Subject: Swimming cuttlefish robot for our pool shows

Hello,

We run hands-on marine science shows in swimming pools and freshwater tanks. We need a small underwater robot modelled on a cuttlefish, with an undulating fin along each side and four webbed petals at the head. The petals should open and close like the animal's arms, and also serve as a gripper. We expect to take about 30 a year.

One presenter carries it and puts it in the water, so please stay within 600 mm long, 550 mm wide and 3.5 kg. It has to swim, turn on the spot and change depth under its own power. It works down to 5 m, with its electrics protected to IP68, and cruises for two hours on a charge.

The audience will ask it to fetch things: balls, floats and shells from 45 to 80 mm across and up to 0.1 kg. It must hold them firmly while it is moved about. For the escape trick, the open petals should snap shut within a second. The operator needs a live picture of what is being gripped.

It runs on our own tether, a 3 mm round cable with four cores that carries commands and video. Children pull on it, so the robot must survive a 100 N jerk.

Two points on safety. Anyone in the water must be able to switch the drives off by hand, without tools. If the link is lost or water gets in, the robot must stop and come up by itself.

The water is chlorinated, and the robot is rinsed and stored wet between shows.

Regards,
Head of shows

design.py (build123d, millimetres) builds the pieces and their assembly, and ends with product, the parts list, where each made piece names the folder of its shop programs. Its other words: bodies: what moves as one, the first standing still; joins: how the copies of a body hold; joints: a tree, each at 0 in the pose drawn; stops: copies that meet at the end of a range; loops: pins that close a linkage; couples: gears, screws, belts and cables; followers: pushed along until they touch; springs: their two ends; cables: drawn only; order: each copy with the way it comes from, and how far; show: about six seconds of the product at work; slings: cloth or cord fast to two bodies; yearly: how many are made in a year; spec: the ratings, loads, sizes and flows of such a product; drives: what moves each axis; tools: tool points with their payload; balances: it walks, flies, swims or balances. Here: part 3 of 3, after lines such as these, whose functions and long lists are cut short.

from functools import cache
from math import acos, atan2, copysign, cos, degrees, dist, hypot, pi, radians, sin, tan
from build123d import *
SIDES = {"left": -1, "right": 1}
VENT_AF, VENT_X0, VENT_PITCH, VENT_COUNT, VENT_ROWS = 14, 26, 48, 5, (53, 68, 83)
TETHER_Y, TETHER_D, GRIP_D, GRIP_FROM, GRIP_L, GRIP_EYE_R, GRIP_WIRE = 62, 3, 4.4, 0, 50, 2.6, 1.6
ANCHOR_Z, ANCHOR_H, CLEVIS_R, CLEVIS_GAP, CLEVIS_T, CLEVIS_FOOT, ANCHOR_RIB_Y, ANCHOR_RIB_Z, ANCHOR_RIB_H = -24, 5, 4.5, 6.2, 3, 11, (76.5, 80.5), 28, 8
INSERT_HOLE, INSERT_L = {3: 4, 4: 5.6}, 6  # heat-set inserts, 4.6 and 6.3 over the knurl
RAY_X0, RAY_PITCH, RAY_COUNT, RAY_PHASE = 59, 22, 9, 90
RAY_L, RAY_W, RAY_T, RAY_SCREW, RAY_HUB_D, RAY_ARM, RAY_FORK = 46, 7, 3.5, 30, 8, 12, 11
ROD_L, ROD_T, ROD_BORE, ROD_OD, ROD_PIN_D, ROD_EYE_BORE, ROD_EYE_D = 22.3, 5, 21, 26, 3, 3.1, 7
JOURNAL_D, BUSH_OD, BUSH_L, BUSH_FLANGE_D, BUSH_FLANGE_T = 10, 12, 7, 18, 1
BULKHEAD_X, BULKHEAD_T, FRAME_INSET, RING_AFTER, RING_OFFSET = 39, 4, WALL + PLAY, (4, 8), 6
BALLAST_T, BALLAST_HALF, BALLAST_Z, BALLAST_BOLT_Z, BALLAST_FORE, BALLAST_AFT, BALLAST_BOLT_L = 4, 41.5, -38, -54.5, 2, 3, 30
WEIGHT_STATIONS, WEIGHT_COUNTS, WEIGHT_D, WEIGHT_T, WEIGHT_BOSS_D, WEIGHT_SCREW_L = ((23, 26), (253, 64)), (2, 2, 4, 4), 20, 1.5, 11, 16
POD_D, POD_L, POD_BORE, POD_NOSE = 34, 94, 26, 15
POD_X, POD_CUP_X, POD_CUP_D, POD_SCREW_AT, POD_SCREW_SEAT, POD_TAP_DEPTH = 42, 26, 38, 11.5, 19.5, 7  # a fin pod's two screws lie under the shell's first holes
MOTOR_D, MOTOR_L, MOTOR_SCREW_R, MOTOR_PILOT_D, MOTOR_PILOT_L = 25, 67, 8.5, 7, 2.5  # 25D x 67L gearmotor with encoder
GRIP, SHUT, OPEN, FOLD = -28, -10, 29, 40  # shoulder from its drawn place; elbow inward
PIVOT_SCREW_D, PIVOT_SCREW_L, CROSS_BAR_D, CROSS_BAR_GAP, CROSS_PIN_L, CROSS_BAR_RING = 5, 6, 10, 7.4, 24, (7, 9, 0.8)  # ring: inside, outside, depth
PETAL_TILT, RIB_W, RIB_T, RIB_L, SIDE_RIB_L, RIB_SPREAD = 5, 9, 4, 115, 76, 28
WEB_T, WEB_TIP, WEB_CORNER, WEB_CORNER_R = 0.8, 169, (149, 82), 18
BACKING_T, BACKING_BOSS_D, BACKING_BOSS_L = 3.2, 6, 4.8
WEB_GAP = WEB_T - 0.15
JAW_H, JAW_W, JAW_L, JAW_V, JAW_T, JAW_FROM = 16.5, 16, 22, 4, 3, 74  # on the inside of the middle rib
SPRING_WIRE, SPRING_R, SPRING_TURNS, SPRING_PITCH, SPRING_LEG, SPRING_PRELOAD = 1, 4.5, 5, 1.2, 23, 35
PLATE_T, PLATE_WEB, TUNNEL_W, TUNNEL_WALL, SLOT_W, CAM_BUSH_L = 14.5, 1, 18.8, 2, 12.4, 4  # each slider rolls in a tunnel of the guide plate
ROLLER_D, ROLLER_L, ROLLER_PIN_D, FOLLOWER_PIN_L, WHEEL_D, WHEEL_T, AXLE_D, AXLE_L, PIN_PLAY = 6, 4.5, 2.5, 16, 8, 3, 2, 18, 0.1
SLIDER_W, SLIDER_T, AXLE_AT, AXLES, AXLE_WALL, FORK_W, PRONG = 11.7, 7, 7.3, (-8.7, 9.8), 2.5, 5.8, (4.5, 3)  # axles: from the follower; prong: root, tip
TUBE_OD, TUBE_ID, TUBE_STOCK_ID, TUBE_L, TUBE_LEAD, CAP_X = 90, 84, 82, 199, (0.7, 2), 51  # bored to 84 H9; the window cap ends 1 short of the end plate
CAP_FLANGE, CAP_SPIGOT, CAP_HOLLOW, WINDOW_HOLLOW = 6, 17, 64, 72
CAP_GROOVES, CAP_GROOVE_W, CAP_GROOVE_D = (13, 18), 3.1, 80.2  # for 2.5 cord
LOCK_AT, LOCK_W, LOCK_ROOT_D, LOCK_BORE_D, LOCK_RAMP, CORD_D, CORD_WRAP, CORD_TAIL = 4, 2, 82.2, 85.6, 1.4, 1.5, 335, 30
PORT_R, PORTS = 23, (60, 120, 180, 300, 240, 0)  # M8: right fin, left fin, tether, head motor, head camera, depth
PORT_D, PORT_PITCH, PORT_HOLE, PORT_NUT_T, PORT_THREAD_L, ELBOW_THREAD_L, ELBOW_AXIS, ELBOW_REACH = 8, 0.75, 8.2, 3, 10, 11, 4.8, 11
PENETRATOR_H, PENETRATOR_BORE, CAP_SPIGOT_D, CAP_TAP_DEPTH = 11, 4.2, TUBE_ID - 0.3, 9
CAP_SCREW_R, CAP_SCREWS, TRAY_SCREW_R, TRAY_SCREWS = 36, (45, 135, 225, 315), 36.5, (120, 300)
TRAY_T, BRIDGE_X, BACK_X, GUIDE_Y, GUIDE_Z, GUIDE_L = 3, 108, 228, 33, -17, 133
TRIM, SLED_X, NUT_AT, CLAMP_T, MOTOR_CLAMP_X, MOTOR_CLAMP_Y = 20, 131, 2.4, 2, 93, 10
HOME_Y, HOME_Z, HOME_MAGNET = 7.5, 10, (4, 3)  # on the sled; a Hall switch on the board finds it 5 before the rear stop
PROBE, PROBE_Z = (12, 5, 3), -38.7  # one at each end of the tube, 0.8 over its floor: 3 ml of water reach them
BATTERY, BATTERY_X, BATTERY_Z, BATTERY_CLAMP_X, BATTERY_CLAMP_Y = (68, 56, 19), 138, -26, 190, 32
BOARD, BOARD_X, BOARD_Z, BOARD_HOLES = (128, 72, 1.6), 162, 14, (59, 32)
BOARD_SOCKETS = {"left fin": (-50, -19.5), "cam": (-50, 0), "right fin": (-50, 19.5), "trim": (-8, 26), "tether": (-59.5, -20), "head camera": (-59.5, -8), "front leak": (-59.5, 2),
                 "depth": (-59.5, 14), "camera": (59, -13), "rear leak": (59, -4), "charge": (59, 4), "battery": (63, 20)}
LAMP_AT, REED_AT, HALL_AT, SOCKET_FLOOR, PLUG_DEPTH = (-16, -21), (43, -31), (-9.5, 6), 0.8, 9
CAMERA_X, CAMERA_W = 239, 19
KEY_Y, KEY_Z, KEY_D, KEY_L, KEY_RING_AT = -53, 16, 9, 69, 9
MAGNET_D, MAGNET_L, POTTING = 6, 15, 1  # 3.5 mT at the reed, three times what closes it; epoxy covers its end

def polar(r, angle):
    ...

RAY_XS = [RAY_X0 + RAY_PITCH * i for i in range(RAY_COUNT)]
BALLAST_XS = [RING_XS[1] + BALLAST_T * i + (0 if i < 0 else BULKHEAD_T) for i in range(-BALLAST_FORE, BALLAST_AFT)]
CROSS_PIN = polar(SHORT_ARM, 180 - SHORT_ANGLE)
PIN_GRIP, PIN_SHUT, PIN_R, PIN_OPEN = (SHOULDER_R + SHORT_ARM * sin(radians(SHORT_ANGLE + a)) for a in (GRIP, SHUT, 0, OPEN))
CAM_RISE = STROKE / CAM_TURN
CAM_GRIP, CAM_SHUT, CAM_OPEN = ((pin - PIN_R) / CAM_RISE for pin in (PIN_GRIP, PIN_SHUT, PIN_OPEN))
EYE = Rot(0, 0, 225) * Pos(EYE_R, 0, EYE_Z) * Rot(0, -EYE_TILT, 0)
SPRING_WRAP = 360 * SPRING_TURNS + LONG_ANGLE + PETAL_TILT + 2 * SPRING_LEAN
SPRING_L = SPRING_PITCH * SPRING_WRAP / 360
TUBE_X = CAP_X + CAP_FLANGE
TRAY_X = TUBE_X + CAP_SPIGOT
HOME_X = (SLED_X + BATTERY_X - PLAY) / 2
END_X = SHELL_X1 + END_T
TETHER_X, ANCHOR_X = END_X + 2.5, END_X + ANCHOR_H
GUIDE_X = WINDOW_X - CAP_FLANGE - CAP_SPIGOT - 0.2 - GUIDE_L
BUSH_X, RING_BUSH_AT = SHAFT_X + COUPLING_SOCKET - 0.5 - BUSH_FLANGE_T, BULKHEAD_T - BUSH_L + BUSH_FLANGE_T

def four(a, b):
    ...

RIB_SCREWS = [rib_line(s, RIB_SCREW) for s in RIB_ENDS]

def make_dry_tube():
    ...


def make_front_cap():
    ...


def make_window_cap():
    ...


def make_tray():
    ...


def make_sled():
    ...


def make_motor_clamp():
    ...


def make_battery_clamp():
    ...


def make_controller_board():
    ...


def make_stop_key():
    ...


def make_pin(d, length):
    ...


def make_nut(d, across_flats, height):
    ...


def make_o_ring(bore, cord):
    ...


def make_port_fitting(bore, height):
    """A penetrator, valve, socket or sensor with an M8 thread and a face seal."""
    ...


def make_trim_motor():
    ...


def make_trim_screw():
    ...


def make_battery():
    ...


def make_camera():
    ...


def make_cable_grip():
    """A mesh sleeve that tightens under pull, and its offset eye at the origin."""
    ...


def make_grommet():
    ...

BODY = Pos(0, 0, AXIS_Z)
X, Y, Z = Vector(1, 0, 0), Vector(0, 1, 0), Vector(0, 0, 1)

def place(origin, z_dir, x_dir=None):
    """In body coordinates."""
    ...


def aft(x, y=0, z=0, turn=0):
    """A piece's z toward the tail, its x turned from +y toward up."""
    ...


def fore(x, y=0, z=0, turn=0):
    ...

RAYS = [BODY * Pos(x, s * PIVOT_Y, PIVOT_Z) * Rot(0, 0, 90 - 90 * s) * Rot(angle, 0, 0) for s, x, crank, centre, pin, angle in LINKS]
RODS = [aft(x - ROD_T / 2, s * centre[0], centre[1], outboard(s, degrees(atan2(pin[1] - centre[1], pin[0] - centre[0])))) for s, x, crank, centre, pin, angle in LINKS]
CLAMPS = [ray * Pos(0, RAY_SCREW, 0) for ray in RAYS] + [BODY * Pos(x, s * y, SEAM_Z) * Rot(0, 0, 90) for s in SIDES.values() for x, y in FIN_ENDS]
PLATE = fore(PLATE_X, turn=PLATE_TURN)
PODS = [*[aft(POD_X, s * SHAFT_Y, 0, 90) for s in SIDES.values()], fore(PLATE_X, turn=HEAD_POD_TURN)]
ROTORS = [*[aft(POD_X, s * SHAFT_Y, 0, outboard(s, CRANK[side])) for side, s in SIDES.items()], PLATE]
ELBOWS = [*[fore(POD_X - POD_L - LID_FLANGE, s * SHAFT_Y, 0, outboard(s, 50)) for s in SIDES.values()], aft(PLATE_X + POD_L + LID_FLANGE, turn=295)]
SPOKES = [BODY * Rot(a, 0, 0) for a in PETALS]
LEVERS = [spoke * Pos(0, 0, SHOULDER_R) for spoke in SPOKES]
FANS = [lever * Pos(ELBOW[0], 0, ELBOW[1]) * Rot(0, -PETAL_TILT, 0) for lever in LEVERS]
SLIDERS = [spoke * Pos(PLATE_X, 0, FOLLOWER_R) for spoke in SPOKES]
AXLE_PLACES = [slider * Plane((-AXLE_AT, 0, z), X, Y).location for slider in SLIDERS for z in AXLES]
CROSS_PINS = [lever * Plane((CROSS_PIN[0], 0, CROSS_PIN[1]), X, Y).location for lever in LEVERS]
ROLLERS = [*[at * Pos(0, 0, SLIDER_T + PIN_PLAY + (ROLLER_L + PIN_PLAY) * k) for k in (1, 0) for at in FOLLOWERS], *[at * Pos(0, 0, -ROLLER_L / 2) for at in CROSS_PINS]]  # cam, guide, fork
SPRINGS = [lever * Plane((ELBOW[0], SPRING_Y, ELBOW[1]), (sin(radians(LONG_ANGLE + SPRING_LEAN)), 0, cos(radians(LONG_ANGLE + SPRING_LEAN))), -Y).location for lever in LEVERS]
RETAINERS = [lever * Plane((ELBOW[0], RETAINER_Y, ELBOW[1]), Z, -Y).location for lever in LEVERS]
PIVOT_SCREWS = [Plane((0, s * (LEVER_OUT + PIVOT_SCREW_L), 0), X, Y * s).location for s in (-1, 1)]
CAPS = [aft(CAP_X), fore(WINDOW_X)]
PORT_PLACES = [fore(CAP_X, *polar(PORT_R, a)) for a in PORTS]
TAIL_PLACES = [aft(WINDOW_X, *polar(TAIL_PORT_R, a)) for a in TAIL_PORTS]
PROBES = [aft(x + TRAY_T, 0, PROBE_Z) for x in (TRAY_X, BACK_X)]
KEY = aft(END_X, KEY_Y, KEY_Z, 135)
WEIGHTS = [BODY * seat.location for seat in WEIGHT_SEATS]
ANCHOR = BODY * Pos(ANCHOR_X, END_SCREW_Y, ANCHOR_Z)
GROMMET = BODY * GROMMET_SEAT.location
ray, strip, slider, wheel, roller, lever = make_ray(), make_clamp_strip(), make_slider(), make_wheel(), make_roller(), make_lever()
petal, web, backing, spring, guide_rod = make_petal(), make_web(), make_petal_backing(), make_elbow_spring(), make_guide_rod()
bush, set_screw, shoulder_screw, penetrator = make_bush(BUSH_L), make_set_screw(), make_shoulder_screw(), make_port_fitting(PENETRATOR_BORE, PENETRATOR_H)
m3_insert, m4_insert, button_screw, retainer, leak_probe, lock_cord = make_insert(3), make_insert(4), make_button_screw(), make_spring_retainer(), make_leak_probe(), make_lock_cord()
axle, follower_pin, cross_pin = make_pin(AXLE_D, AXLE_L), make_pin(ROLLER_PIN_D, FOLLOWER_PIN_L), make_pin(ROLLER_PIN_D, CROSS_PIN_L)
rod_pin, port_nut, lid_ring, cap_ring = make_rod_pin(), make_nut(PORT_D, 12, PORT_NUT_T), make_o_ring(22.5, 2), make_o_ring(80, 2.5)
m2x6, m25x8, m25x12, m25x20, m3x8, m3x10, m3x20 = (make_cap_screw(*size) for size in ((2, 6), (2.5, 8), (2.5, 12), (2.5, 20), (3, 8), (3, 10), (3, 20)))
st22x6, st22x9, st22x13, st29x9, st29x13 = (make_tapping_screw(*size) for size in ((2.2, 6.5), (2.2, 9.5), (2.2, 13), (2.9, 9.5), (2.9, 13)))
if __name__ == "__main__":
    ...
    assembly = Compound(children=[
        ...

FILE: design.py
        *[at * Pos(0, 0, -CROSS_PIN_L / 2) * cross_pin for at in CROSS_PINS],  # Cross pin
        *[at * lever for at in LEVERS],  # Lever
        *[at * end * Pos(0, 0, -PIVOT_SCREW_L) * m4_insert for pair in zip(LEVERS, FANS) for at in pair for end in PIVOT_SCREWS],  # Lever insert
        *[at * end * shoulder_screw for at in LEVERS for end in PIVOT_SCREWS],  # Shoulder screw
        *[at * petal for at in FANS],  # Petal
        *[at * end * shoulder_screw for at in FANS for end in PIVOT_SCREWS],  # Elbow screw
        *[at * spring for at in SPRINGS],  # Elbow spring
        *[at * retainer for at in RETAINERS],  # Spring retainer
        *[at * Pos(0, 0, -(WEB_T + WEB_GAP) / 2) * web for at in FANS],  # Web
        *[at * Pos(0, 0, -WEB_GAP) * backing for at in FANS],  # Petal backing
        *[at * Pos(x, y, RIB_T) * st22x9 for at in FANS for x, y in RIB_SCREWS],  # Web screw
        aft(TUBE_X) * make_dry_tube(),  # Dry tube-1
        CAPS[0] * make_front_cap(),  # Front cap-1
        CAPS[1] * make_window_cap(),  # Window cap-1
        *[at * Pos(0, 0, z + CAP_GROOVE_W / 2) * cap_ring for at in CAPS for z in CAP_GROOVES],  # Cap ring
        *[aft(TUBE_X + z) * lock_cord for z in (LOCK_AT, TUBE_L - LOCK_AT)],  # Lock cord
        *[fore(BULKHEAD_X, *polar(CAP_SCREW_R, a)) * m3x20 for a in CAP_SCREWS],  # Cap screw
        *[at * penetrator for at in PORT_PLACES[:5]],  # Penetrator
        TAIL_PLACES[0] * make_port_fitting(0, 9),  # Vent plug-1
        TAIL_PLACES[1] * make_port_fitting(0, 12),  # Charging socket-1
        PORT_PLACES[5] * make_port_fitting(0, 6),  # Depth sensor-1
        *[aft(TUBE_X, *polar(PORT_R, a)) * port_nut for a in PORTS],  # Port nut
        *[at * Pos(0, 0, -CAP_FLANGE - PORT_NUT_T) * port_nut for at in TAIL_PLACES],  # Port nut
        BODY * make_tray(),  # Tray-1
        *[aft(TRAY_X + TRAY_T, *polar(TRAY_SCREW_R, a)) * m3x10 for a in TRAY_SCREWS],  # Tray screw
        *[aft(GUIDE_X, y, GUIDE_Z) * guide_rod for y in (-GUIDE_Y, GUIDE_Y)],  # Guide rod
        BODY * make_sled(),  # Sled-1
        BODY * Pos(HOME_X, HOME_Y, HOME_Z - HOME_MAGNET[1]) * make_pin(*HOME_MAGNET),  # Sled magnet-1
        BODY * Pos(BATTERY_X + BATTERY[0] / 2, 0, BATTERY_Z) * make_battery(),  # Battery-1
        BODY * Pos(BATTERY_CLAMP_X, 0, BATTERY_Z + BATTERY[2]) * make_battery_clamp(),  # Battery clamp-1
        *[BODY * Pos(BATTERY_CLAMP_X, y, BATTERY_Z + BATTERY[2] + CLAMP_T) * st22x6 for y in (-BATTERY_CLAMP_Y, BATTERY_CLAMP_Y)],  # Battery screw
        aft(BRIDGE_X) * make_trim_motor(),  # Trim motor-1
        aft(BRIDGE_X) * make_trim_screw(),  # Trim screw-1
        aft(SLED_X + NUT_AT) * make_nut(4, 7, 3.2),  # Trim nut-1
        BODY * Pos(MOTOR_CLAMP_X, 0, 5) * make_motor_clamp(),  # Motor clamp-1
        *[BODY * Pos(MOTOR_CLAMP_X, y, 5 + CLAMP_T) * st22x6 for y in (-MOTOR_CLAMP_Y, MOTOR_CLAMP_Y)],  # Motor clamp screw
        BODY * Pos(BOARD_X, 0, BOARD_Z) * make_controller_board(),  # Controller board-1
        *[BODY * Pos(BOARD_X + x, y, BOARD_Z + BOARD[2]) * st22x6 for x, y in four(*BOARD_HOLES)],  # Board screw
        aft(CAMERA_X) * make_camera(),  # Camera-1
        *[place((CAMERA_X, s * (CAMERA_W / 2 + 2.6), 0), Y * s) * m2x6 for s in (-1, 1)],  # Camera screw
        *[at * leak_probe for at in PROBES],  # Leak probe
        KEY * make_stop_key(),  # Stop key-1
        KEY * Pos(0, 0, POTTING - KEY_L) * make_pin(MAGNET_D, MAGNET_L),  # Key magnet-1
        KEY * Pos(0, 0, -KEY_RING_AT) * make_o_ring(6.5, 1.5),  # Key ring-1
        ANCHOR * make_cable_grip(),  # Cable grip-1
        ANCHOR * Rot(-90, 0, 0) * Pos(0, 0, CLEVIS_GAP / 2 + CLEVIS_T) * m3x20,  # Anchor bolt-1
        ANCHOR * Rot(90, 0, 0) * Pos(0, 0, CLEVIS_GAP / 2 + CLEVIS_T) * make_nut(3, 5.5, 4),  # Anchor nut-1
        GROMMET * make_grommet(),  # Grommet-1
    ])

# ---------------------------------------------------------------- product


def point(at, *offset):
    return [round(v, 3) for v in (at * Pos(*(offset or (0, 0, 0)))).position]


def way(at, *direction):
    return [round(v, 5) for v in (at * Pos(*direction)).position - at.position]


def copies(name, first, last=None):
    """Name-first to Name-last; with one number."""
    return [f"{name}-{k}" for k in (range(1, first + 1) if last is None else range(first, last + 1))]


def thread(male, d, pitch, start, end):
    return {"male": male, "d": d, "pitch": pitch, "from": list(start), "to": list(end)}


def stainless(name, finish="stainless steel"):
    return {"bought": name, "material": "stainless steel 316", "finish": finish}


def nitrile(name):
    return {"bought": name, "material": "rubber NBR", "finish": "black rubber"}


def fitting(name, grams, finish="black anodised aluminium"):
    return {"bought": name, "material": "aluminium 6061-T6", "finish": finish, "grams": grams, "threads": [thread(True, PORT_D, PORT_PITCH, (0, 0, 0), (0, 0, -PORT_THREAD_L))]}


def shoulder(finish):
    return {**stainless(f"shoulder screw 5 x 6, M4 x {INSERT_L}, A4, with locking patch", finish), "grams": 3.2, "threads": [thread(True, 4, 0.7, (0, 0, -PIVOT_SCREW_L), (0, 0, -PIVOT_SCREW_L - INSERT_L))]}


def heat_set(d, pitch, knurl, grams):
    return {**stainless(f"heat-set threaded insert M{d} x {INSERT_L}, A4, {knurl} over the knurl, for a {INSERT_HOLE[d]} hole"), "grams": grams, "threads": [thread(False, d, pitch, (0, 0, 0), (0, 0, -INSERT_L))]}


def plain_bearing(length, grams):
    return {"bought": f"flanged polymer plain bearing {JOURNAL_D} x {BUSH_OD} x {length}", "material": ACETAL, "finish": "dark grey plastic", "grams": grams}


def made_of(material, finish, *names, **more):
    return {name: {"folder": name.lower().replace(" ", "_"), "material": material, "finish": finish, **more} for name in names}


STEEL, ACETAL, BLACK = "stainless steel 316", "acetal (POM)", "blackened steel"

TITANIUM, POD_ALLOY = "titanium grade 2", "aluminium 6061-T6"
SPRING_STEEL = "stainless spring steel 301"  # a stalled ray bends its pivot rod to 540 MPa, half of what this bears
GEARMOTOR = "25D x 67L gear motor 12 V 15 W, 34:1, 300 rpm, Hall encoder, 4 x 12.5 D-shaft, 6-pin plug"
RATED, PEAK = 0.4, 0.6  # N m at its shaft
TRIM_MOTOR = "N20 gear motor 12 V 1 W, 100:1, 300 rpm, Hall encoder, M4 x 50 threaded shaft"
PIECES = {
    **made_of("PA12", "#0a84f0 paint", "Upper shell", "Lower shell"),
    **made_of("PA12", "white plastic", "End plate", "Left fin post", "Right fin post", "Ray", "Clamp strip", "Head frame", "Guide plate", "Plate rim", "Cam", "Slider",
              "Lever", "Petal", "Petal backing", "Stop key"),
    **made_of("PA12", "black plastic", "Front bulkhead", "Ring bulkhead", "Keel rail", "Eccentric", "Tray", "Sled", "Motor clamp", "Battery clamp"),
    **made_of(ACETAL, "white plastic", "Pod", "Pod lid", "Roller", "Wheel"), **made_of(ACETAL, "black plastic", "Connecting rod", "Front cap"),
    **made_of(STEEL, "stainless steel", "Ballast plate", "Trim weight", "Coupling", "Cam hub", "Cam flange"), **made_of(TITANIUM, "titanium", "Fin shaft", "Guide rod"),
    **made_of(POD_ALLOY, "anodised aluminium", "Fin pod"), **made_of(SPRING_STEEL, "stainless steel", "Pivot rod"),
    **made_of("silicone", "#c4dcf8 frosted clear silicone", "Fin", "Web"), **made_of("acrylic", "clear", "Dry tube", "Window cap"),
    **made_of("foam", "white rigid foam", "Plate float", "Palm pad"),
    **made_of(SPRING_STEEL, "stainless steel", "Elbow spring", flexible=True), **made_of("FR4", "black", "Controller board"),
    "Gearmotor": {"bought": GEARMOTOR, "finish": "steel", "grams": 96, "threads": [thread(False, 3, 0.5, (0, y, 0), (0, y, -5)) for y in (-MOTOR_SCREW_R, MOTOR_SCREW_R)]},
    "Gearmotor shaft": {"bought": GEARMOTOR, "material": STEEL, "finish": "steel", "grams": 2},
    "Trim motor": {"bought": TRIM_MOTOR, "finish": "steel", "grams": 12},
    "Trim screw": {"bought": TRIM_MOTOR, "finish": "steel", "grams": 5, "threads": [thread(True, 4, 0.7, (0, 0, 2), (0, 0, 52))]},
    "Battery": {"bought": "Li-ion battery pack 3S 11.1 V 3000 mAh 15 A, with protection and balancing board and thermistor cut-off at 45 C, XT30 plug", "finish": "blue plastic", "grams": 155},
    "Camera": {"bought": "micro FPV camera 19 mm, 5 V 0.6 W", "finish": "black plastic", "grams": 8,
               "threads": [thread(False, 2, 0.4, (s * CAMERA_W / 2, 0, 0), (s * (CAMERA_W / 2 - 4), 0, 0)) for s in (-1, 1)]},
    "Leak probe": {"bought": "self-adhesive leak probe 3.3 V", "finish": "black plastic", "grams": 1},
    "Penetrator": fitting("potted cable penetrator M8 x 0.75 with face O-ring", 4),
    "Vent plug": fitting("pressure relief valve 0.3 bar with vent and vacuum-test port, M8 x 0.75 with face O-ring", 4),
    "Charging socket": fitting("2-pin keyed underwater socket 3 A with sealing cap, M8 x 0.75 with face O-ring", 5),
    "Head camera": fitting("underwater bullet camera 13 mm, IP68, 5 V 0.5 W, 100 degree lens, M8 x 0.75 stem, potted lead", 6),
    "Depth sensor": fitting("MS5837 depth sensor 3.3 V in an M8 x 0.75 housing with face O-ring", 5),
    "Elbow penetrator": {"bought": "right-angle potted cable penetrator M8 x 0.75 with face O-ring", "material": "PA6-GF30", "finish": "light grey plastic", "grams": 5,
                        "threads": [thread(True, PORT_D, PORT_PITCH, (0, 0, 0), (0, 0, -ELBOW_THREAD_L))]},
    **{name: {"bought": "panel nut M8 x 0.75, 12 across flats, 3 thick", "material": "aluminium 6061-T6", "finish": "black anodised aluminium", "grams": 0.6,
              "threads": [thread(False, PORT_D, PORT_PITCH, (0, 0, 0), (0, 0, PORT_NUT_T))]} for name in ("Port nut", "Connector nut", "Head camera nut")},
    "Bush": plain_bearing(BUSH_L, 0.6), "Cam bush": plain_bearing(CAM_BUSH_L, 0.4),
    "Lip seal": {**nitrile("shaft seal 10 x 24 x 7 NBR, stainless spring"), "grams": 4},
    "Lid ring": nitrile("ORING 22.5x2"), "Cap ring": nitrile("ORING 80x2.5"), "Key ring": nitrile("ORING 6.5x1.5"),
    "Key magnet": {"bought": "MAGNET 6x15"}, "Sled magnet": {"bought": "MAGNET 4x3"},
    "Lever insert": heat_set(4, 0.7, 6.3, 0.7), "Weight insert": heat_set(4, 0.7, 6.3, 0.7), "End insert": heat_set(3, 0.5, 4.6, 0.35),
    "Cam washer": {**stainless("large washer 4.3 x 12 x 1, A4 (ISO 7093)"), "grams": 0.8},
    "Rod pin": {**stainless("knurled pin 3 x 10, A4, straight knurl at one end"), "grams": 0.55},
    "Grommet": {**nitrile("rubber grommet for a 14 mm hole in 1.6 mm sheet, bore 8"), "grams": 1},
    "Cable grip": {**stainless(f"cable grip for {TETHER_D} mm cable, A4 wire mesh {GRIP_L} long, offset eye, 400 N"), "grams": 2.5},
    "Lock cord": {"bought": f"nylon locking cord {CORD_D} mm, cut to length", "material": "PA6", "finish": "white plastic", "grams": 0.6},
    "Shoulder screw": shoulder(BLACK), "Elbow screw": shoulder("stainless steel"),
    "Fin screw": stainless("TAPPING 2.2x13", BLACK), "Fin end screw": stainless("TAPPING 2.2x9.5", BLACK), "Web screw": stainless("TAPPING 2.2x9.5", BLACK), "Post screw": stainless("TAPPING 2.2x13", BLACK),
    **{name: stainless(size) for size, names in {
        "TAPPING 2.2x6.5": ("Battery screw", "Motor clamp screw", "Board screw"), "TAPPING 2.2x9.5": ("Rim screw",), "TAPPING 2.9x9.5": ("Rail screw", "Belly screw", "Flange screw"),
        "TAPPING 2.9x13": ("Leg screw",), "ISO4762 M2x6": ("Camera screw",), "ISO4762 M2.5x8": ("Lid screw",), "ISO4762 M3x8": ("Pod screw", "Motor screw", "End screw"),
        "ISO4762 M3x10": ("Tray screw",), "DIN6799 5": ("Spring retainer",), f"ISO7380 M4x{WEIGHT_SCREW_L}": ("Weight screw",), "ISO10511 M3": ("Anchor nut",),
        f"ISO2338 {AXLE_D}x{AXLE_L}": ("Axle",), f"ISO2338 {ROLLER_PIN_D}x{FOLLOWER_PIN_L}": ("Follower pin",), f"ISO2338 {ROLLER_PIN_D}x{CROSS_PIN_L}": ("Cross pin",),
        "ISO4762 M2.5x12": ("Head pod screw",), "ISO4762 M2.5x20": ("Plate screw",), "ISO4762 M3x20": ("Cap screw", "Anchor bolt"), "ISO4762 M4x10": ("Cam screw",),
        "ISO4026 M3x3": ("Set screw",), f"ISO4762 M4x{BALLAST_BOLT_L}": ("Ballast bolt",), "ISO4032 M4": ("Trim nut",), "ISO10511 M4": ("Ballast nut",)}.items() for name in names},
}

POD_NAMES = ["Fin pod-1", "Fin pod-2", "Pod-1"]
bodies = {"frame": ["Front bulkhead-1"]}
joints, loops, joins, slings, springs, stops, couples, followers = [], [], [], [], [], [], [], []


def joint(name, on, at, axis, members, kind="hinge", **more):
    """A joint, and the body of the same name that it moves."""
    bodies[name] = members
    joints.append({"name": name, "type": kind, "on": on, "moves": name, "at": at, "axis": axis, **more})


# Each fin shaft swings nine rays, a quarter turn apart. Each has its own hinge and rod; those a whole wave apart move alike and are one body here
WAVE = 360 // RAY_PHASE
for n, side in enumerate(SIDES, 1):
    shaft, first, last = f"{side} fin", (n - 1) * RAY_COUNT + 1, n * RAY_COUNT
    joint(shaft, "frame", point(ROTORS[n - 1], 0, 0, BUSH_X - POD_X - 3), [1, 0, 0],
          [f"Gearmotor shaft-{n}", f"Coupling-{n}", f"Set screw-{n}", f"Fin shaft-{n}", *copies("Eccentric", first, last)])
    for phase in range(1, WAVE + 1):
        rays, rods, alike = f"{side} rays {phase}", f"{side} rods {phase}", range(first + phase - 1, last + 1, WAVE)
        joint(rays, "frame", point(RAYS[alike[0] - 1]), [SIDES[side], 0, 0], [f"{name}-{k}" for k in alike for name in ("Ray", "Rod pin", "Clamp strip", "Fin screw")])
        joint(rods, shaft, point(RODS[alike[0] - 1], 0, 0, ROD_T / 2), [1, 0, 0], [f"Connecting rod-{k}" for k in alike])
        loops.append({"between": [rays, rods], "at": point(RAYS[alike[0] - 1], 0, 0, RAY_ARM), "axis": [1, 0, 0]})
    joins += [[f"Rod pin-{k}", f"Ray-{k}", "press"] for k in range(first, last + 1)]
    slings.append([f"Fin-{n}", f"{side} rays 1", f"{side} rays 2"])  # it is clamped to all nine rays and both posts, and folds between them

CAM_RANGE = [round(CAM_GRIP, 1), round(CAM_OPEN, 1)]
joint("cam", "frame", point(PLATE, 0, 0, PLATE_T - 1.5), [1, 0, 0],
      ["Gearmotor shaft-3", "Cam hub-1", "Set screw-3", "Cam-1", "Cam flange-1", *copies("Flange screw", 4), "Cam washer-1", "Cam screw-1", "Palm pad-1"], range=CAM_RANGE)
for n, (spoke, lever_at, fan_at, spring_at) in enumerate(zip(SPOKES, LEVERS, FANS, SPRINGS), 1):
    least, pin = (GRIP, PIN_GRIP) if n % 2 else (SHUT, PIN_SHUT)
    joint(f"slider {n}", "frame", point(SLIDERS[n - 1], -AXLE_AT, 0, 0), way(spoke, 0, 0, 1), [f"Slider-{n}", f"Follower pin-{n}", *copies("Axle", 2 * n - 1, 2 * n)], "slide",
          range=[round(pin - PIN_R, 2), round(PIN_OPEN - PIN_R, 2)])
    for name, k in (("inner", 2 * n - 1), ("outer", 2 * n)):
        joint(f"{name} wheels {n}", f"slider {n}", point(AXLE_PLACES[k - 1], 0, 0, (AXLE_L - WHEEL_T) / 2), way(spoke, 0, 1, 0), copies("Wheel", 2 * k - 1, 2 * k))
    joint(f"shoulder {n}", "frame", point(lever_at), way(spoke, 0, 1, 0),
          [f"Lever-{n}", f"Cross pin-{n}", *copies("Lever insert", 4 * n - 3, 4 * n), *copies("Shoulder screw", 2 * n - 1, 2 * n), *copies("Elbow screw", 2 * n - 1, 2 * n),
           f"Elbow spring-{n}", f"Spring retainer-{n}"], range=[least, OPEN])
    for name, on, k in (("roller", "slider", n), ("guide roller", "slider", n + 4), ("fork roller", "shoulder", n + 8)):
        joint(f"{name} {n}", f"{on} {n}", point(ROLLERS[k - 1], 0, 0, ROLLER_L / 2), way(ROLLERS[k - 1], 0, 0, 1), [f"Roller-{k}"])
    joint(f"elbow {n}", f"shoulder {n}", point(fan_at), way(spoke, 0, -1, 0), [f"Petal-{n}", f"Web-{n}", f"Petal backing-{n}", *copies("Web screw", 3 * n - 2, 3 * n)],
          range=[0, FOLD], after={"cam": CAM_RANGE[1]})  # the water folds it whenever the crown opens, as far as its neighbours leave room
    if n % 2:
        couples.append({"follows": f"slider {n}", "drive": "cam", "ratio": round(CAM_RISE, 5), "between": [f"Roller-{n}", "Cam-1"]})
        loops.append({"between": [f"slider {n}", f"shoulder {n}"], "type": "slot", "at": point(lever_at, CROSS_PIN[0], 0, CROSS_PIN[1]), "axis": way(spoke, 0, 1, 0), "along": [1, 0, 0]})
    else:  # its groove rises at the same rate, from CAM_SHUT on; groove and fork each push their roller both ways
        followers += [{"joint": f"slider {n}", "between": [f"Roller-{n}", "Cam-1"], "pushed": True}, {"joint": f"shoulder {n}", "between": [f"Roller-{n + 8}", f"Slider-{n}"], "pushed": True}]
    stops += [{"joint": f"elbow {n}", "at": at, "between": [f"Petal-{n}", f"Lever-{n}"]} for at in (0, FOLD)]
    springs.append({"copy": f"Elbow spring-{n}", "from": [f"shoulder {n}", point(spring_at, SPRING_R, -SPRING_LEG, 0)],
                    "to": [f"elbow {n}", point(spring_at * Rot(0, 0, SPRING_WRAP), SPRING_R, SPRING_LEG, SPRING_L)]})
    # The knurled inserts are melted in
    joins += [[name, f"Lever-{n}", "press"] for name in copies("Lever insert", 4 * n - 3, 4 * n)]
    joins += [[name, f"Slider-{n}", "press"] for name in (f"Follower pin-{n}", *copies("Axle", 2 * n - 1, 2 * n))] + [[f"Cross pin-{n}", f"Lever-{n}", "press"]]
    joins.append([f"Spring retainer-{n}", f"Lever-{n}", "snap"])

joint("trim", "frame", point(BODY, SLED_X, GUIDE_Y, GUIDE_Z), [1, 0, 0], ["Sled-1", "Sled magnet-1", "Trim nut-1", "Battery-1", "Battery clamp-1", *copies("Battery screw", 2)], "slide", range=[-TRIM, TRIM])
joint("trim screw", "frame", point(BODY, BRIDGE_X - 3, 0, 0), [1, 0, 0], ["Trim screw-1"])
couples.append({"follows": "trim", "drive": "trim screw", "ratio": -0.7 / 360, "between": ["Trim nut-1", "Trim screw-1"]})
joint("stop key", "frame", point(KEY), [1, 0, 0], ["Stop key-1", "Key magnet-1", "Key ring-1"], "slide", range=[0, KEY_L + 2], comes_out=True, holds_by=["Key ring-1", "End plate-1"])
stops += [{"joint": "trim", "at": at, "between": ["Sled-1", "Tray-1"]} for at in (-TRIM, TRIM)] + [{"joint": "stop key", "at": 0, "between": ["Stop key-1", "End plate-1"]}]
joins += [[f"Bush-{n}", seat, "press"] for n, seat in enumerate(["Front bulkhead-1"] * 2 + ["Ring bulkhead-1"] * 2 + ["Ring bulkhead-2"] * 2, 1)] + [["Cam bush-1", "Guide plate-1", "press"]]
joins += [[name, "Lower shell-1", "press"] for name in (*copies("Weight insert", 4), "End insert-1", "End insert-3")] + [[f"End insert-{n}", "Upper shell-1", "press"] for n in (2, 4)]
joins += [[f"Lip seal-{n}", pod, "press"] for n, pod in enumerate(POD_NAMES, 1)] + [[name, "Front bulkhead-1", "press"] for name in copies("Pivot rod", 2)]
joins += [["Key magnet-1", "Stop key-1", "glue"], ["Sled magnet-1", "Sled-1", "glue"], ["Palm pad-1", "Cam-1", "glue"], ["Grommet-1", "Lower shell-1", "snap"],
          ["Cable grip-1", "Anchor bolt-1", "linked"]]
joins += [[name, "Guide plate-1", "glue"] for name in copies("Plate float", 2)] + [[name, "Tray-1", "glue"] for name in copies("Leak probe", 2)]


def put(names, direction=None, travel=30, **more):
    step = {"put": names if isinstance(names, list) else [names], **more}
    return {**step, "from": list(direction), "travel": travel} if direction is not None else step


def group(name, *steps):
    return {"group": name, "steps": list(steps)}


FORE, AFT, UP, DOWN = (-1, 0, 0), (1, 0, 0), (0, 0, 1), (0, 0, -1)
order = []
for n, (pod, at, rotor) in enumerate(zip(POD_NAMES, PODS, ROTORS), 1):
    nose, tail = way(at, 0, 0, 1), way(at, 0, 0, -1)
    order.append(group(
        f"pod {n}", put(pod),
        group(f"motor {n}", put([f"Gearmotor-{n}", f"Gearmotor shaft-{n}"]), put(f"Coupling-{n}" if n < 3 else "Cam hub-1", nose), put(f"Set screw-{n}", way(rotor, 1, 0, 0), 10)),
        put(f"@motor {n}", tail, 130), put(copies("Motor screw", 2 * n - 1, 2 * n), nose, 40), put(f"Lip seal-{n}", nose, 40),
        group(f"lid {n}", put(f"Pod lid-{n}"), put(f"Lid ring-{n}", in_place="opened"), put(f"Elbow penetrator-{n}", tail), put(f"Connector nut-{n}", nose, 15)), put(f"@lid {n}", tail),
        *[put(f"Lid screw-{2 * n - k}", way(at, s, 0, 0), 15) for k, s in ((1, -1), (0, 1)) if n < 3]))
order += [
    group("sled", put("Sled-1"), put("Sled magnet-1", UP, 10), put("Battery-1", UP), put("Battery clamp-1", UP), put(copies("Battery screw", 2), UP)),
    group("trim drive", put(["Trim motor-1", "Trim screw-1"]), put("Trim nut-1", AFT)),
    group("tube",
          put("Front cap-1"), put(copies("Cap ring", 2), in_place="opened"), put([*copies("Penetrator", 5), "Depth sensor-1"], FORE), put(copies("Port nut", len(PORTS)), AFT),
          put("Tray-1", AFT), put(copies("Tray screw", 2), AFT, 15), put(copies("Leak probe", 2), AFT, 5), put("@sled", DOWN, 60), put(copies("Guide rod", 2), AFT, 145),
          put("@trim drive", path=[[0, 0, 15], [12, 0, 0], [0, 0, 40]]), put("Motor clamp-1", UP), put(copies("Motor clamp screw", 2), UP), put("Camera-1", AFT),
          put("Camera screw-1", (0, -1, 0), 10), put("Camera screw-2", (0, 1, 0), 10), put("Controller board-1", UP), put(copies("Board screw", 4), UP),
          put("Dry tube-1", AFT, 210),
          group("window", put("Window cap-1"), put(copies("Cap ring", 3, 4), in_place="opened"), put(["Vent plug-1", "Charging socket-1"], AFT), put(copies("Port nut", len(PORTS) + 1, len(PORTS) + 2), FORE)),
          put("@window", AFT)),
    put("Front bulkhead-1"), put(copies("Bush", 2), AFT), put(["@pod 1", "@pod 2"], FORE, 35), put(["Pod screw-1", "Pod screw-3"], DOWN, 12), put(["Pod screw-2", "Pod screw-4"], UP, 12),
    put("@tube", AFT), put(copies("Cap screw", 4), FORE), put([*copies("Fin shaft", 2), *copies("Pivot rod", 2)], AFT)]
for i in range(RAY_COUNT):
    pair = (i + 1, i + 1 + RAY_COUNT)
    order.append(put([f"Eccentric-{k}" for k in pair], AFT, END_X + 10 - RAY_XS[i]))
    order += [group(f"ray {k}", put(f"Ray-{k}"), put(f"Connecting rod-{k}", way(RAYS[k - 1], 0, -1, 0), 15), put(f"Rod pin-{k}", way(RAYS[k - 1], 1, 0, 0), 15)) for k in pair]
    order.append(put([f"@ray {k}" for k in pair], AFT, END_X + 10 - RAY_XS[i]))
    if i in RING_AFTER:
        n = RING_AFTER.index(i) + 1
        weights = [*[put(f"Ballast plate-{k}", FORE, 10) for k in range(BALLAST_FORE, 0, -1)], *[put(name, AFT, 10) for name in copies("Ballast plate", BALLAST_FORE + 1, len(BALLAST_XS))],
                   put("Ballast bolt-1", AFT, 40), put("Ballast nut-1", FORE, 10)]
        order += [group(f"ring {n}", put(f"Ring bulkhead-{n}"), put(copies("Bush", 2 * n + 1, 2 * n + 2), FORE, 10), *(weights if n == 2 else [])),
                  put(f"@ring {n}", AFT, END_X + 20 - RAY_XS[i])]
order += [
    put(copies("Keel rail", 2), DOWN), put(copies("Rail screw", 6), DOWN), put(copies("Lock cord", 2), in_place="threaded"),
    group("head", put("Head frame-1"), put("@pod 3", AFT, 125), *[put(f"Head pod screw-{k}", way(PODS[2], s, 0, 0), 15) for k, s in ((1, -1), (2, 1))]),
    put("@head", FORE, 110), put(copies("Leg screw", 4), FORE, 60),
    *[group(f"slider {n}", put(f"Slider-{n}"), put(f"Follower pin-{n}", FORE, 10), put(copies("Axle", 2 * n - 1, 2 * n), way(spoke, 0, 1, 0), 20),
            *[put([f"Wheel-{4 * n - k}", f"Wheel-{4 * n - k + 2}"], way(spoke, 0, s, 0), 10) for k, s in ((3, -1), (2, 1))]) for n, spoke in enumerate(SPOKES, 1)],
    group("plate", put("Guide plate-1"), put(copies("Plate float", 2), FORE), put("Cam bush-1", FORE), *[put(f"@slider {n}", way(spoke, 0, 0, 1), 60) for n, spoke in enumerate(SPOKES, 1)],
          put("Plate rim-1", FORE), put(copies("Rim screw", 4), FORE)),
    put("@plate", FORE, 70), put(copies("Plate screw", 4), FORE), put(copies("Roller", 5, 8), FORE, 15), put(copies("Roller", 4), FORE, 15),
    group("cam", put("Cam-1"), put("Cam flange-1", FORE), put(copies("Flange screw", 4), FORE), put("Palm pad-1", FORE)),
    put("@cam", FORE), put("Cam washer-1", FORE, 40), put("Cam screw-1", FORE, 45), put("Head camera-1", way(PLATE * EYE, 0, 0, 1), 15), put("Head camera nut-1", way(PLATE * EYE, 0, 0, -1), 10)]
for n, (spoke, fan_at) in enumerate(zip(SPOKES, FANS), 1):
    ends = [(2 * n - 1, way(spoke, 0, -1, 0)), (2 * n, way(spoke, 0, 1, 0))]
    order += [
        group(f"lever {n}", put(f"Lever-{n}"), *[put([f"Lever insert-{k + 2 * n - 2}", f"Lever insert-{k + 2 * n}"], side, 10) for k, side in ends],
              put(f"Roller-{n + 8}", FORE, 15), put(f"Cross pin-{n}", ends[1][1], 45)),
        put(f"@lever {n}", path=[[17.5, 0, 0], way(spoke, 0, 0, 50)]), *[put(f"Shoulder screw-{k}", side, 16) for k, side in ends],
        group(f"petal {n}", put(f"Petal-{n}"), put(f"Web-{n}", way(fan_at, 0, 0, -1)), put(f"Petal backing-{n}", way(fan_at, 0, 0, -1)), put(copies("Web screw", 3 * n - 2, 3 * n), way(fan_at, 0, 0, 1))),
        put(f"@petal {n}", way(fan_at, -1, 0, 0)), *[put(f"Elbow screw-{k}", side, 16) for k, side in ends], put(f"Elbow spring-{n}", ends[0][1], 14),
        put(f"Spring retainer-{n}", way(spoke, 0, 0, 1), 12)]
order += [
    group("roof", put("Upper shell-1"), put(["End insert-2", "End insert-4"], AFT, 10)), put("@roof", path=[[0, 0, 12.5], [45, 0, 0], [0, 0, 100]]),
    group("belly", put("Lower shell-1"), put(["End insert-1", "End insert-3"], AFT, 10), *[put(f"Weight insert-{n}", way(at, 0, 0, 1), 10) for n, at in enumerate(WEIGHTS, 1)]),
    put("@belly", path=[[0, 0, -9], [45, 0, 0], [0, 0, -100]]), put("Grommet-1", way(GROMMET, 0, 0, 1), 10),
    *[put(name, (0, s, 0), 15) for n, (side, s) in enumerate(SIDES.items(), 1) for name in (f"Belly screw-{n}", f"{side.title()} fin post-1", f"Post screw-{n}")],
    put("End plate-1", AFT), put(copies("End screw", 4), AFT), put("Cable grip-1", AFT), put("Anchor bolt-1", (0, 1, 0), 25), put("Anchor nut-1", (0, -1, 0), 10),
    group("key", put("Stop key-1"), put("Key magnet-1", FORE), put("Key ring-1", in_place="opened")), put("@key", AFT, 75), put(copies("Fin", 2), DOWN, 40)]
for k, at in enumerate(CLAMPS, 1):
    order += [put(f"Clamp strip-{k}", way(at, 0, 0, -1), 8), put(f"Fin screw-{k}" if k <= len(RAYS) else f"Fin end screw-{k - len(RAYS)}", way(at, 0, 0, 1), 14)]
for n, at in enumerate(WEIGHTS, 1):
    order += [put(name, way(at, 0, 0, 1), 20) for name in (*copies("Trim weight", sum(WEIGHT_COUNTS[:n - 1]) + 1, sum(WEIGHT_COUNTS[:n])), f"Weight screw-{n}")]


def cable(d, finish, *corners, bend=0, on_sled=0):
    """A cable from corner to corner in body coordinates, with round bends; its first points may ride on the sled."""
    corners = [Vector(corner) for corner in corners]
    legs = [b - a for a, b in zip(corners, corners[1:])]
    marks, reach = [(corners[0], legs[0])], 0
    for corner, before, after in zip(corners[1:], legs, legs[1:]):
        reach = min((bend or 4 * d) * tan(radians(before.get_angle(after)) / 2), before.length - reach, after.length * (1 if after is legs[-1] else 0.55))
        marks += [(corner - before.normalized() * reach, before), (corner + after.normalized() * reach, after)]
    marks.append((corners[-1], legs[-1]))
    marks = [mark for k, mark in enumerate(marks) if k in (0, len(marks) - 1) or min((mark[0] - other).length for other in (marks[k - 1][0], corners[-1])) > 2]
    return {"d": d, "finish": finish, "through": [["trim" if k < on_sled else "frame", point(BODY, *at), way(BODY, *leg.normalized())] for k, (at, leg) in enumerate(marks)]}


def loom(d, apart, *corners, signals=True, **more):
    """A red and a black core, that far to either side of a grey ribbon for the signals."""
    cores = [("red plastic", 1), ("black plastic", -1), *([("grey plastic", 0)] if signals else [])]
    return [cable(d, finish, *[Vector(corner) + Vector(apart) * side for corner in corners], **more) for finish, side in cores]


def inside(at, *offset):
    """A point of a placed piece, in body coordinates."""
    return (BODY.inverse() * at * Pos(*offset)).position


def port(n, x):
    return x, *polar(PORT_R, PORTS[n])


def plug(name, above=0):
    x, y = BOARD_SOCKETS[name]
    return BOARD_X + x, y, BOARD_Z + BOARD[2] + SOCKET_FLOOR + above


WET, DRY = CAP_X - PENETRATOR_H, CAP_X + PORT_THREAD_L
RUBBER = "black rubber"
# Supply rails
#   VM 11.1 V, 12 A: battery, XT30 lead, 15 A fuse, MOSFET. The stop key's magnet closes the reed that turns it on; pulling the key cuts all drives.
#   5 V, 0.5 A: R-78E step-down converter from VM, for the cameras and the three main encoders (3.5 to 20 V; their outputs go to 5 V tolerant pins).
#   3.3 V, 0.1 A: AMS1117 from 5 V, for the controller, the trim motor's encoder and the sensors.
#   Charge 12.6 V, 1.5 A: a mains charger ashore, through the socket at the tail, a 2 A fuse and a diode. The pack balances its cells and cuts off when warm;
#   the relief valve beside the socket lets gas out.
# Drivers and inputs
#   Left fin, cam and right fin motors: a 5 A MOSFET bridge each, held to 2.9 A (0.6 N m) by its shunt. The cam holds its catch with 0.8 A, and finds its zero at the open stop with 0.5 A.
#   Each motor and its Hall encoder share six cores: board socket, ribbon, penetrator, 4 mm cable, elbow penetrator, and the motor's own plug under the pod's lid.
#   Trim motor and its encoder: DRV8871 limited to 0.2 A, six-core ribbon; a Hall switch on the board gives the sled's zero. The screw locks itself; no axis has a brake.
#   Head camera (into the gripper) and tail camera (ahead in a spurt): 5 V and video, three cores each, and a video switch on the board.
#   Depth sensor: I2C, four cores.   Two leak probes: one input, two cores each.   Inertial sensor: on the board.
#   Tether: RS-485 and video, four cores round an aramid cord (400 N), slack from a grommet in the belly to the cable grip at the tail. A leak, a stall or a lost link stops the drives.
cables = [
    *[cable(4, RUBBER, inside(at, ELBOW_REACH, 0, ELBOW_AXIS), inside(at, 26, 0, ELBOW_AXIS), (-25, s * 82, 20), (20, s * 82, 20), (20, s * 50, 24), port(n, 20), port(n, WET), bend=12.5)
      for at, s, n in zip(ELBOWS, SIDES.values(), (1, 0))],
    cable(4, RUBBER, inside(ELBOWS[2], ELBOW_REACH, 0, ELBOW_AXIS), inside(ELBOWS[2], 55, 0, ELBOW_AXIS), (17, 43, -36), port(3, 17), port(3, WET), bend=12.5),
    cable(3, RUBBER, inside(PLATE * EYE, 0, 0, -PORT_THREAD_L), inside(PLATE * EYE, 0, 0, -22), (-20, 0, -57), (17, 0, -57), (24, -11, -50), port(4, 24), port(4, WET), bend=10),
    *[core for at, elbow in zip(PODS, ELBOWS) for core in loom(1, way(at, 0, 1, 0), *[inside(at, r, 0, z - POD_NOSE) for r, z in ((8, -55.6), (8, -69), (0, -69))],
                                                               inside(elbow, 0, 0, ELBOW_AXIS), inside(elbow, ELBOW_REACH, 0, ELBOW_AXIS), bend=3)],
    *[core for n, name in enumerate(("right fin", "left fin"))
      for core in loom(1.3, 1.3 * Y, port(n, WET), port(n, 76), (86, *plug(name, 15)[1:]), plug(name, 15), plug(name))],
    *loom(1.3, 1.3 * Y, port(3, WET), port(3, 76), (84, 19, -8), (84, 19, 8), (90, 4, 36), plug("cam", 19), plug("cam")),
    *loom(1.3, 1.3 * Y, port(2, WET), port(2, 92), (92, -20, 27), plug("tether", 11), plug("tether")),
    *loom(1, Y, port(4, WET), port(4, 76), (84, -18, -8), (84, -18, 8), (92, -8, 28), plug("head camera", 11), plug("head camera")),
    *loom(1, Y, port(5, DRY), port(5, 93), (93, 14, 28), plug("depth", 11), plug("depth")),
    *loom(1, Y, inside(PROBES[0], 0, 0, PROBE[2]), (88, 0, PROBE_Z), (94, -19, -12), (94, -19, 12), (94, 2, 28), plug("front leak", 11), plug("front leak"), signals=False),
    *loom(1, Y, inside(PROBES[1], 0, 0, PROBE[2]), (237.5, 0, PROBE_Z), (237.5, -19, -14), (239, -19, 14), (239, -4, 29), plug("rear leak", 12), plug("rear leak"), signals=False),
    *loom(1.3, 0.7 * Y, inside(TAIL_PLACES[1], 0, 0, -PORT_THREAD_L), inside(TAIL_PLACES[1], 0, 0, -25), (237, 27, -2), (250, 26, 12), (246, 4, 29), plug("charge", 13), plug("charge"), signals=False),
    *loom(1, Y, (BRIDGE_X - 29.5, 0, 5), (BRIDGE_X - 29.5, 0, 30), (110, 8, 34), (140, 10, 34), plug("trim", 12), plug("trim")),
    *loom(1, Y, (CAMERA_X - 5, 0, 0), (BACK_X - 4, 0, 0), (BACK_X - 4, -20, -2), (235, -20, 0), (235, -16, 29), plug("camera", 12), plug("camera")),
    *loom(2.2, (-1.2, 1.2, 0), (200, -14, BATTERY_Z + BATTERY[2]), (200, -14, 5), (166, -14, 5), (166, 20, 5), (200, 20, 5), (224, 20, -1), (246, 20, -1), (246, 20, 18.5), (BOARD_X + BOARD_SOCKETS["battery"][0] - PLUG_DEPTH, 20, 18.5),
          signals=False, on_sled=3),
    cable(TETHER_D, RUBBER, port(2, WET), port(2, VENT_X0), inside(GROMMET, 0, 0, 20), (26, -113, -88), (35, -160, -114), (50, -186, -127), (79, -200, -131), (113, -201, -131), (147, -192, -126),
          (174, -175, -119), (202, -151, -106), (216, -115, -88), (242, -30, -86), (262, 44, -80), (TETHER_X, TETHER_Y, -56), (TETHER_X, TETHER_Y, 54), (256, 44, 72), (231, 25, 98), (195, 9, 129), (144, 0, 130), (95, 0, 121), (69, 0, 138),
          (45, 0, 180), (23, 0, 224), (-7, 0, 255), (-42, 0, 282), (-82, 0, 323), bend=80),
]

product = {
    "name": "Cuttlefish robot with a four-petal gripper",
    "yearly": 30,
    "pieces": PIECES, "bodies": bodies, "joins": joins, "joints": joints, "stops": stops, "loops": loops, "couples": couples, "followers": followers, "slings": slings, "springs": springs,
    "drives": [
        *[{"joint": name, "by": [f"Gearmotor-{n}", f"Gearmotor shaft-{n}"], "rated": RATED, "peak": PEAK, "speed": 1080} for n, name in enumerate(("left fin", "right fin", "cam"), 1)],
        {"joint": "trim screw", "by": ["Trim motor-1", "Trim screw-1"], "rated": 0.03, "peak": 0.06, "speed": 1500}],
    # The petals hold 0.1 kg. The buoyancy is fixed, 3 g light: the sled trims out 15 g of a catch's weight in water, and a heavier one is lifted on the tether.
    "tools": [{"on": "Petal-1", "at": point(FANS[0], JAW_L / 2 - RIB_L, 0, JAW_V - JAW_H - BACKING_T), "payload_kg": 0.1}],
    "balances": True,
    "cables": cables, "order": order,
    "show": [
        {"move": {"left fin": 720, "right fin": -720, "cam": CAM_RANGE[1], "trim screw": 3000, **{f"elbow {n}": FOLD / 2 for n in range(1, 5)}}, "seconds": 2, "steady": True},
        {"move": {"left fin": 0, "right fin": -1440, "trim screw": 0, **{f"elbow {n}": 0 for n in range(1, 5)}}, "seconds": 2, "steady": True},
        {"move": {"left fin": 720, "right fin": -2160, "cam": CAM_RANGE[0]}, "seconds": 2, "steady": True}],
    # 15 W and 2 h are for cruising at 1.5 turns a second; both fins at rated torque and full speed draw 43 W.
    "spec": {"size": [504, 456, 266], "grams": 2600, "volts": 11.1, "watts": 15, "run_hours": 2, "ip": 68,
             "loads": [*[{"joint": name, "newton_metres": PEAK} for name in ("left fin", "right fin", "cam")], {"in": "Dry tube-1", "bar": 0.5},
                       {"on": "Anchor bolt-1", "newtons": 100, "way": list(AFT), "at": point(ANCHOR)}],  # a jerk on the tether, three times its weight in air
             "work": [{"drive": "cam", "by": "motor", "out": "shoulder 1", "travel": OPEN - GRIP, "newtons": 150, "rated": 1000 * RATED}]},
}
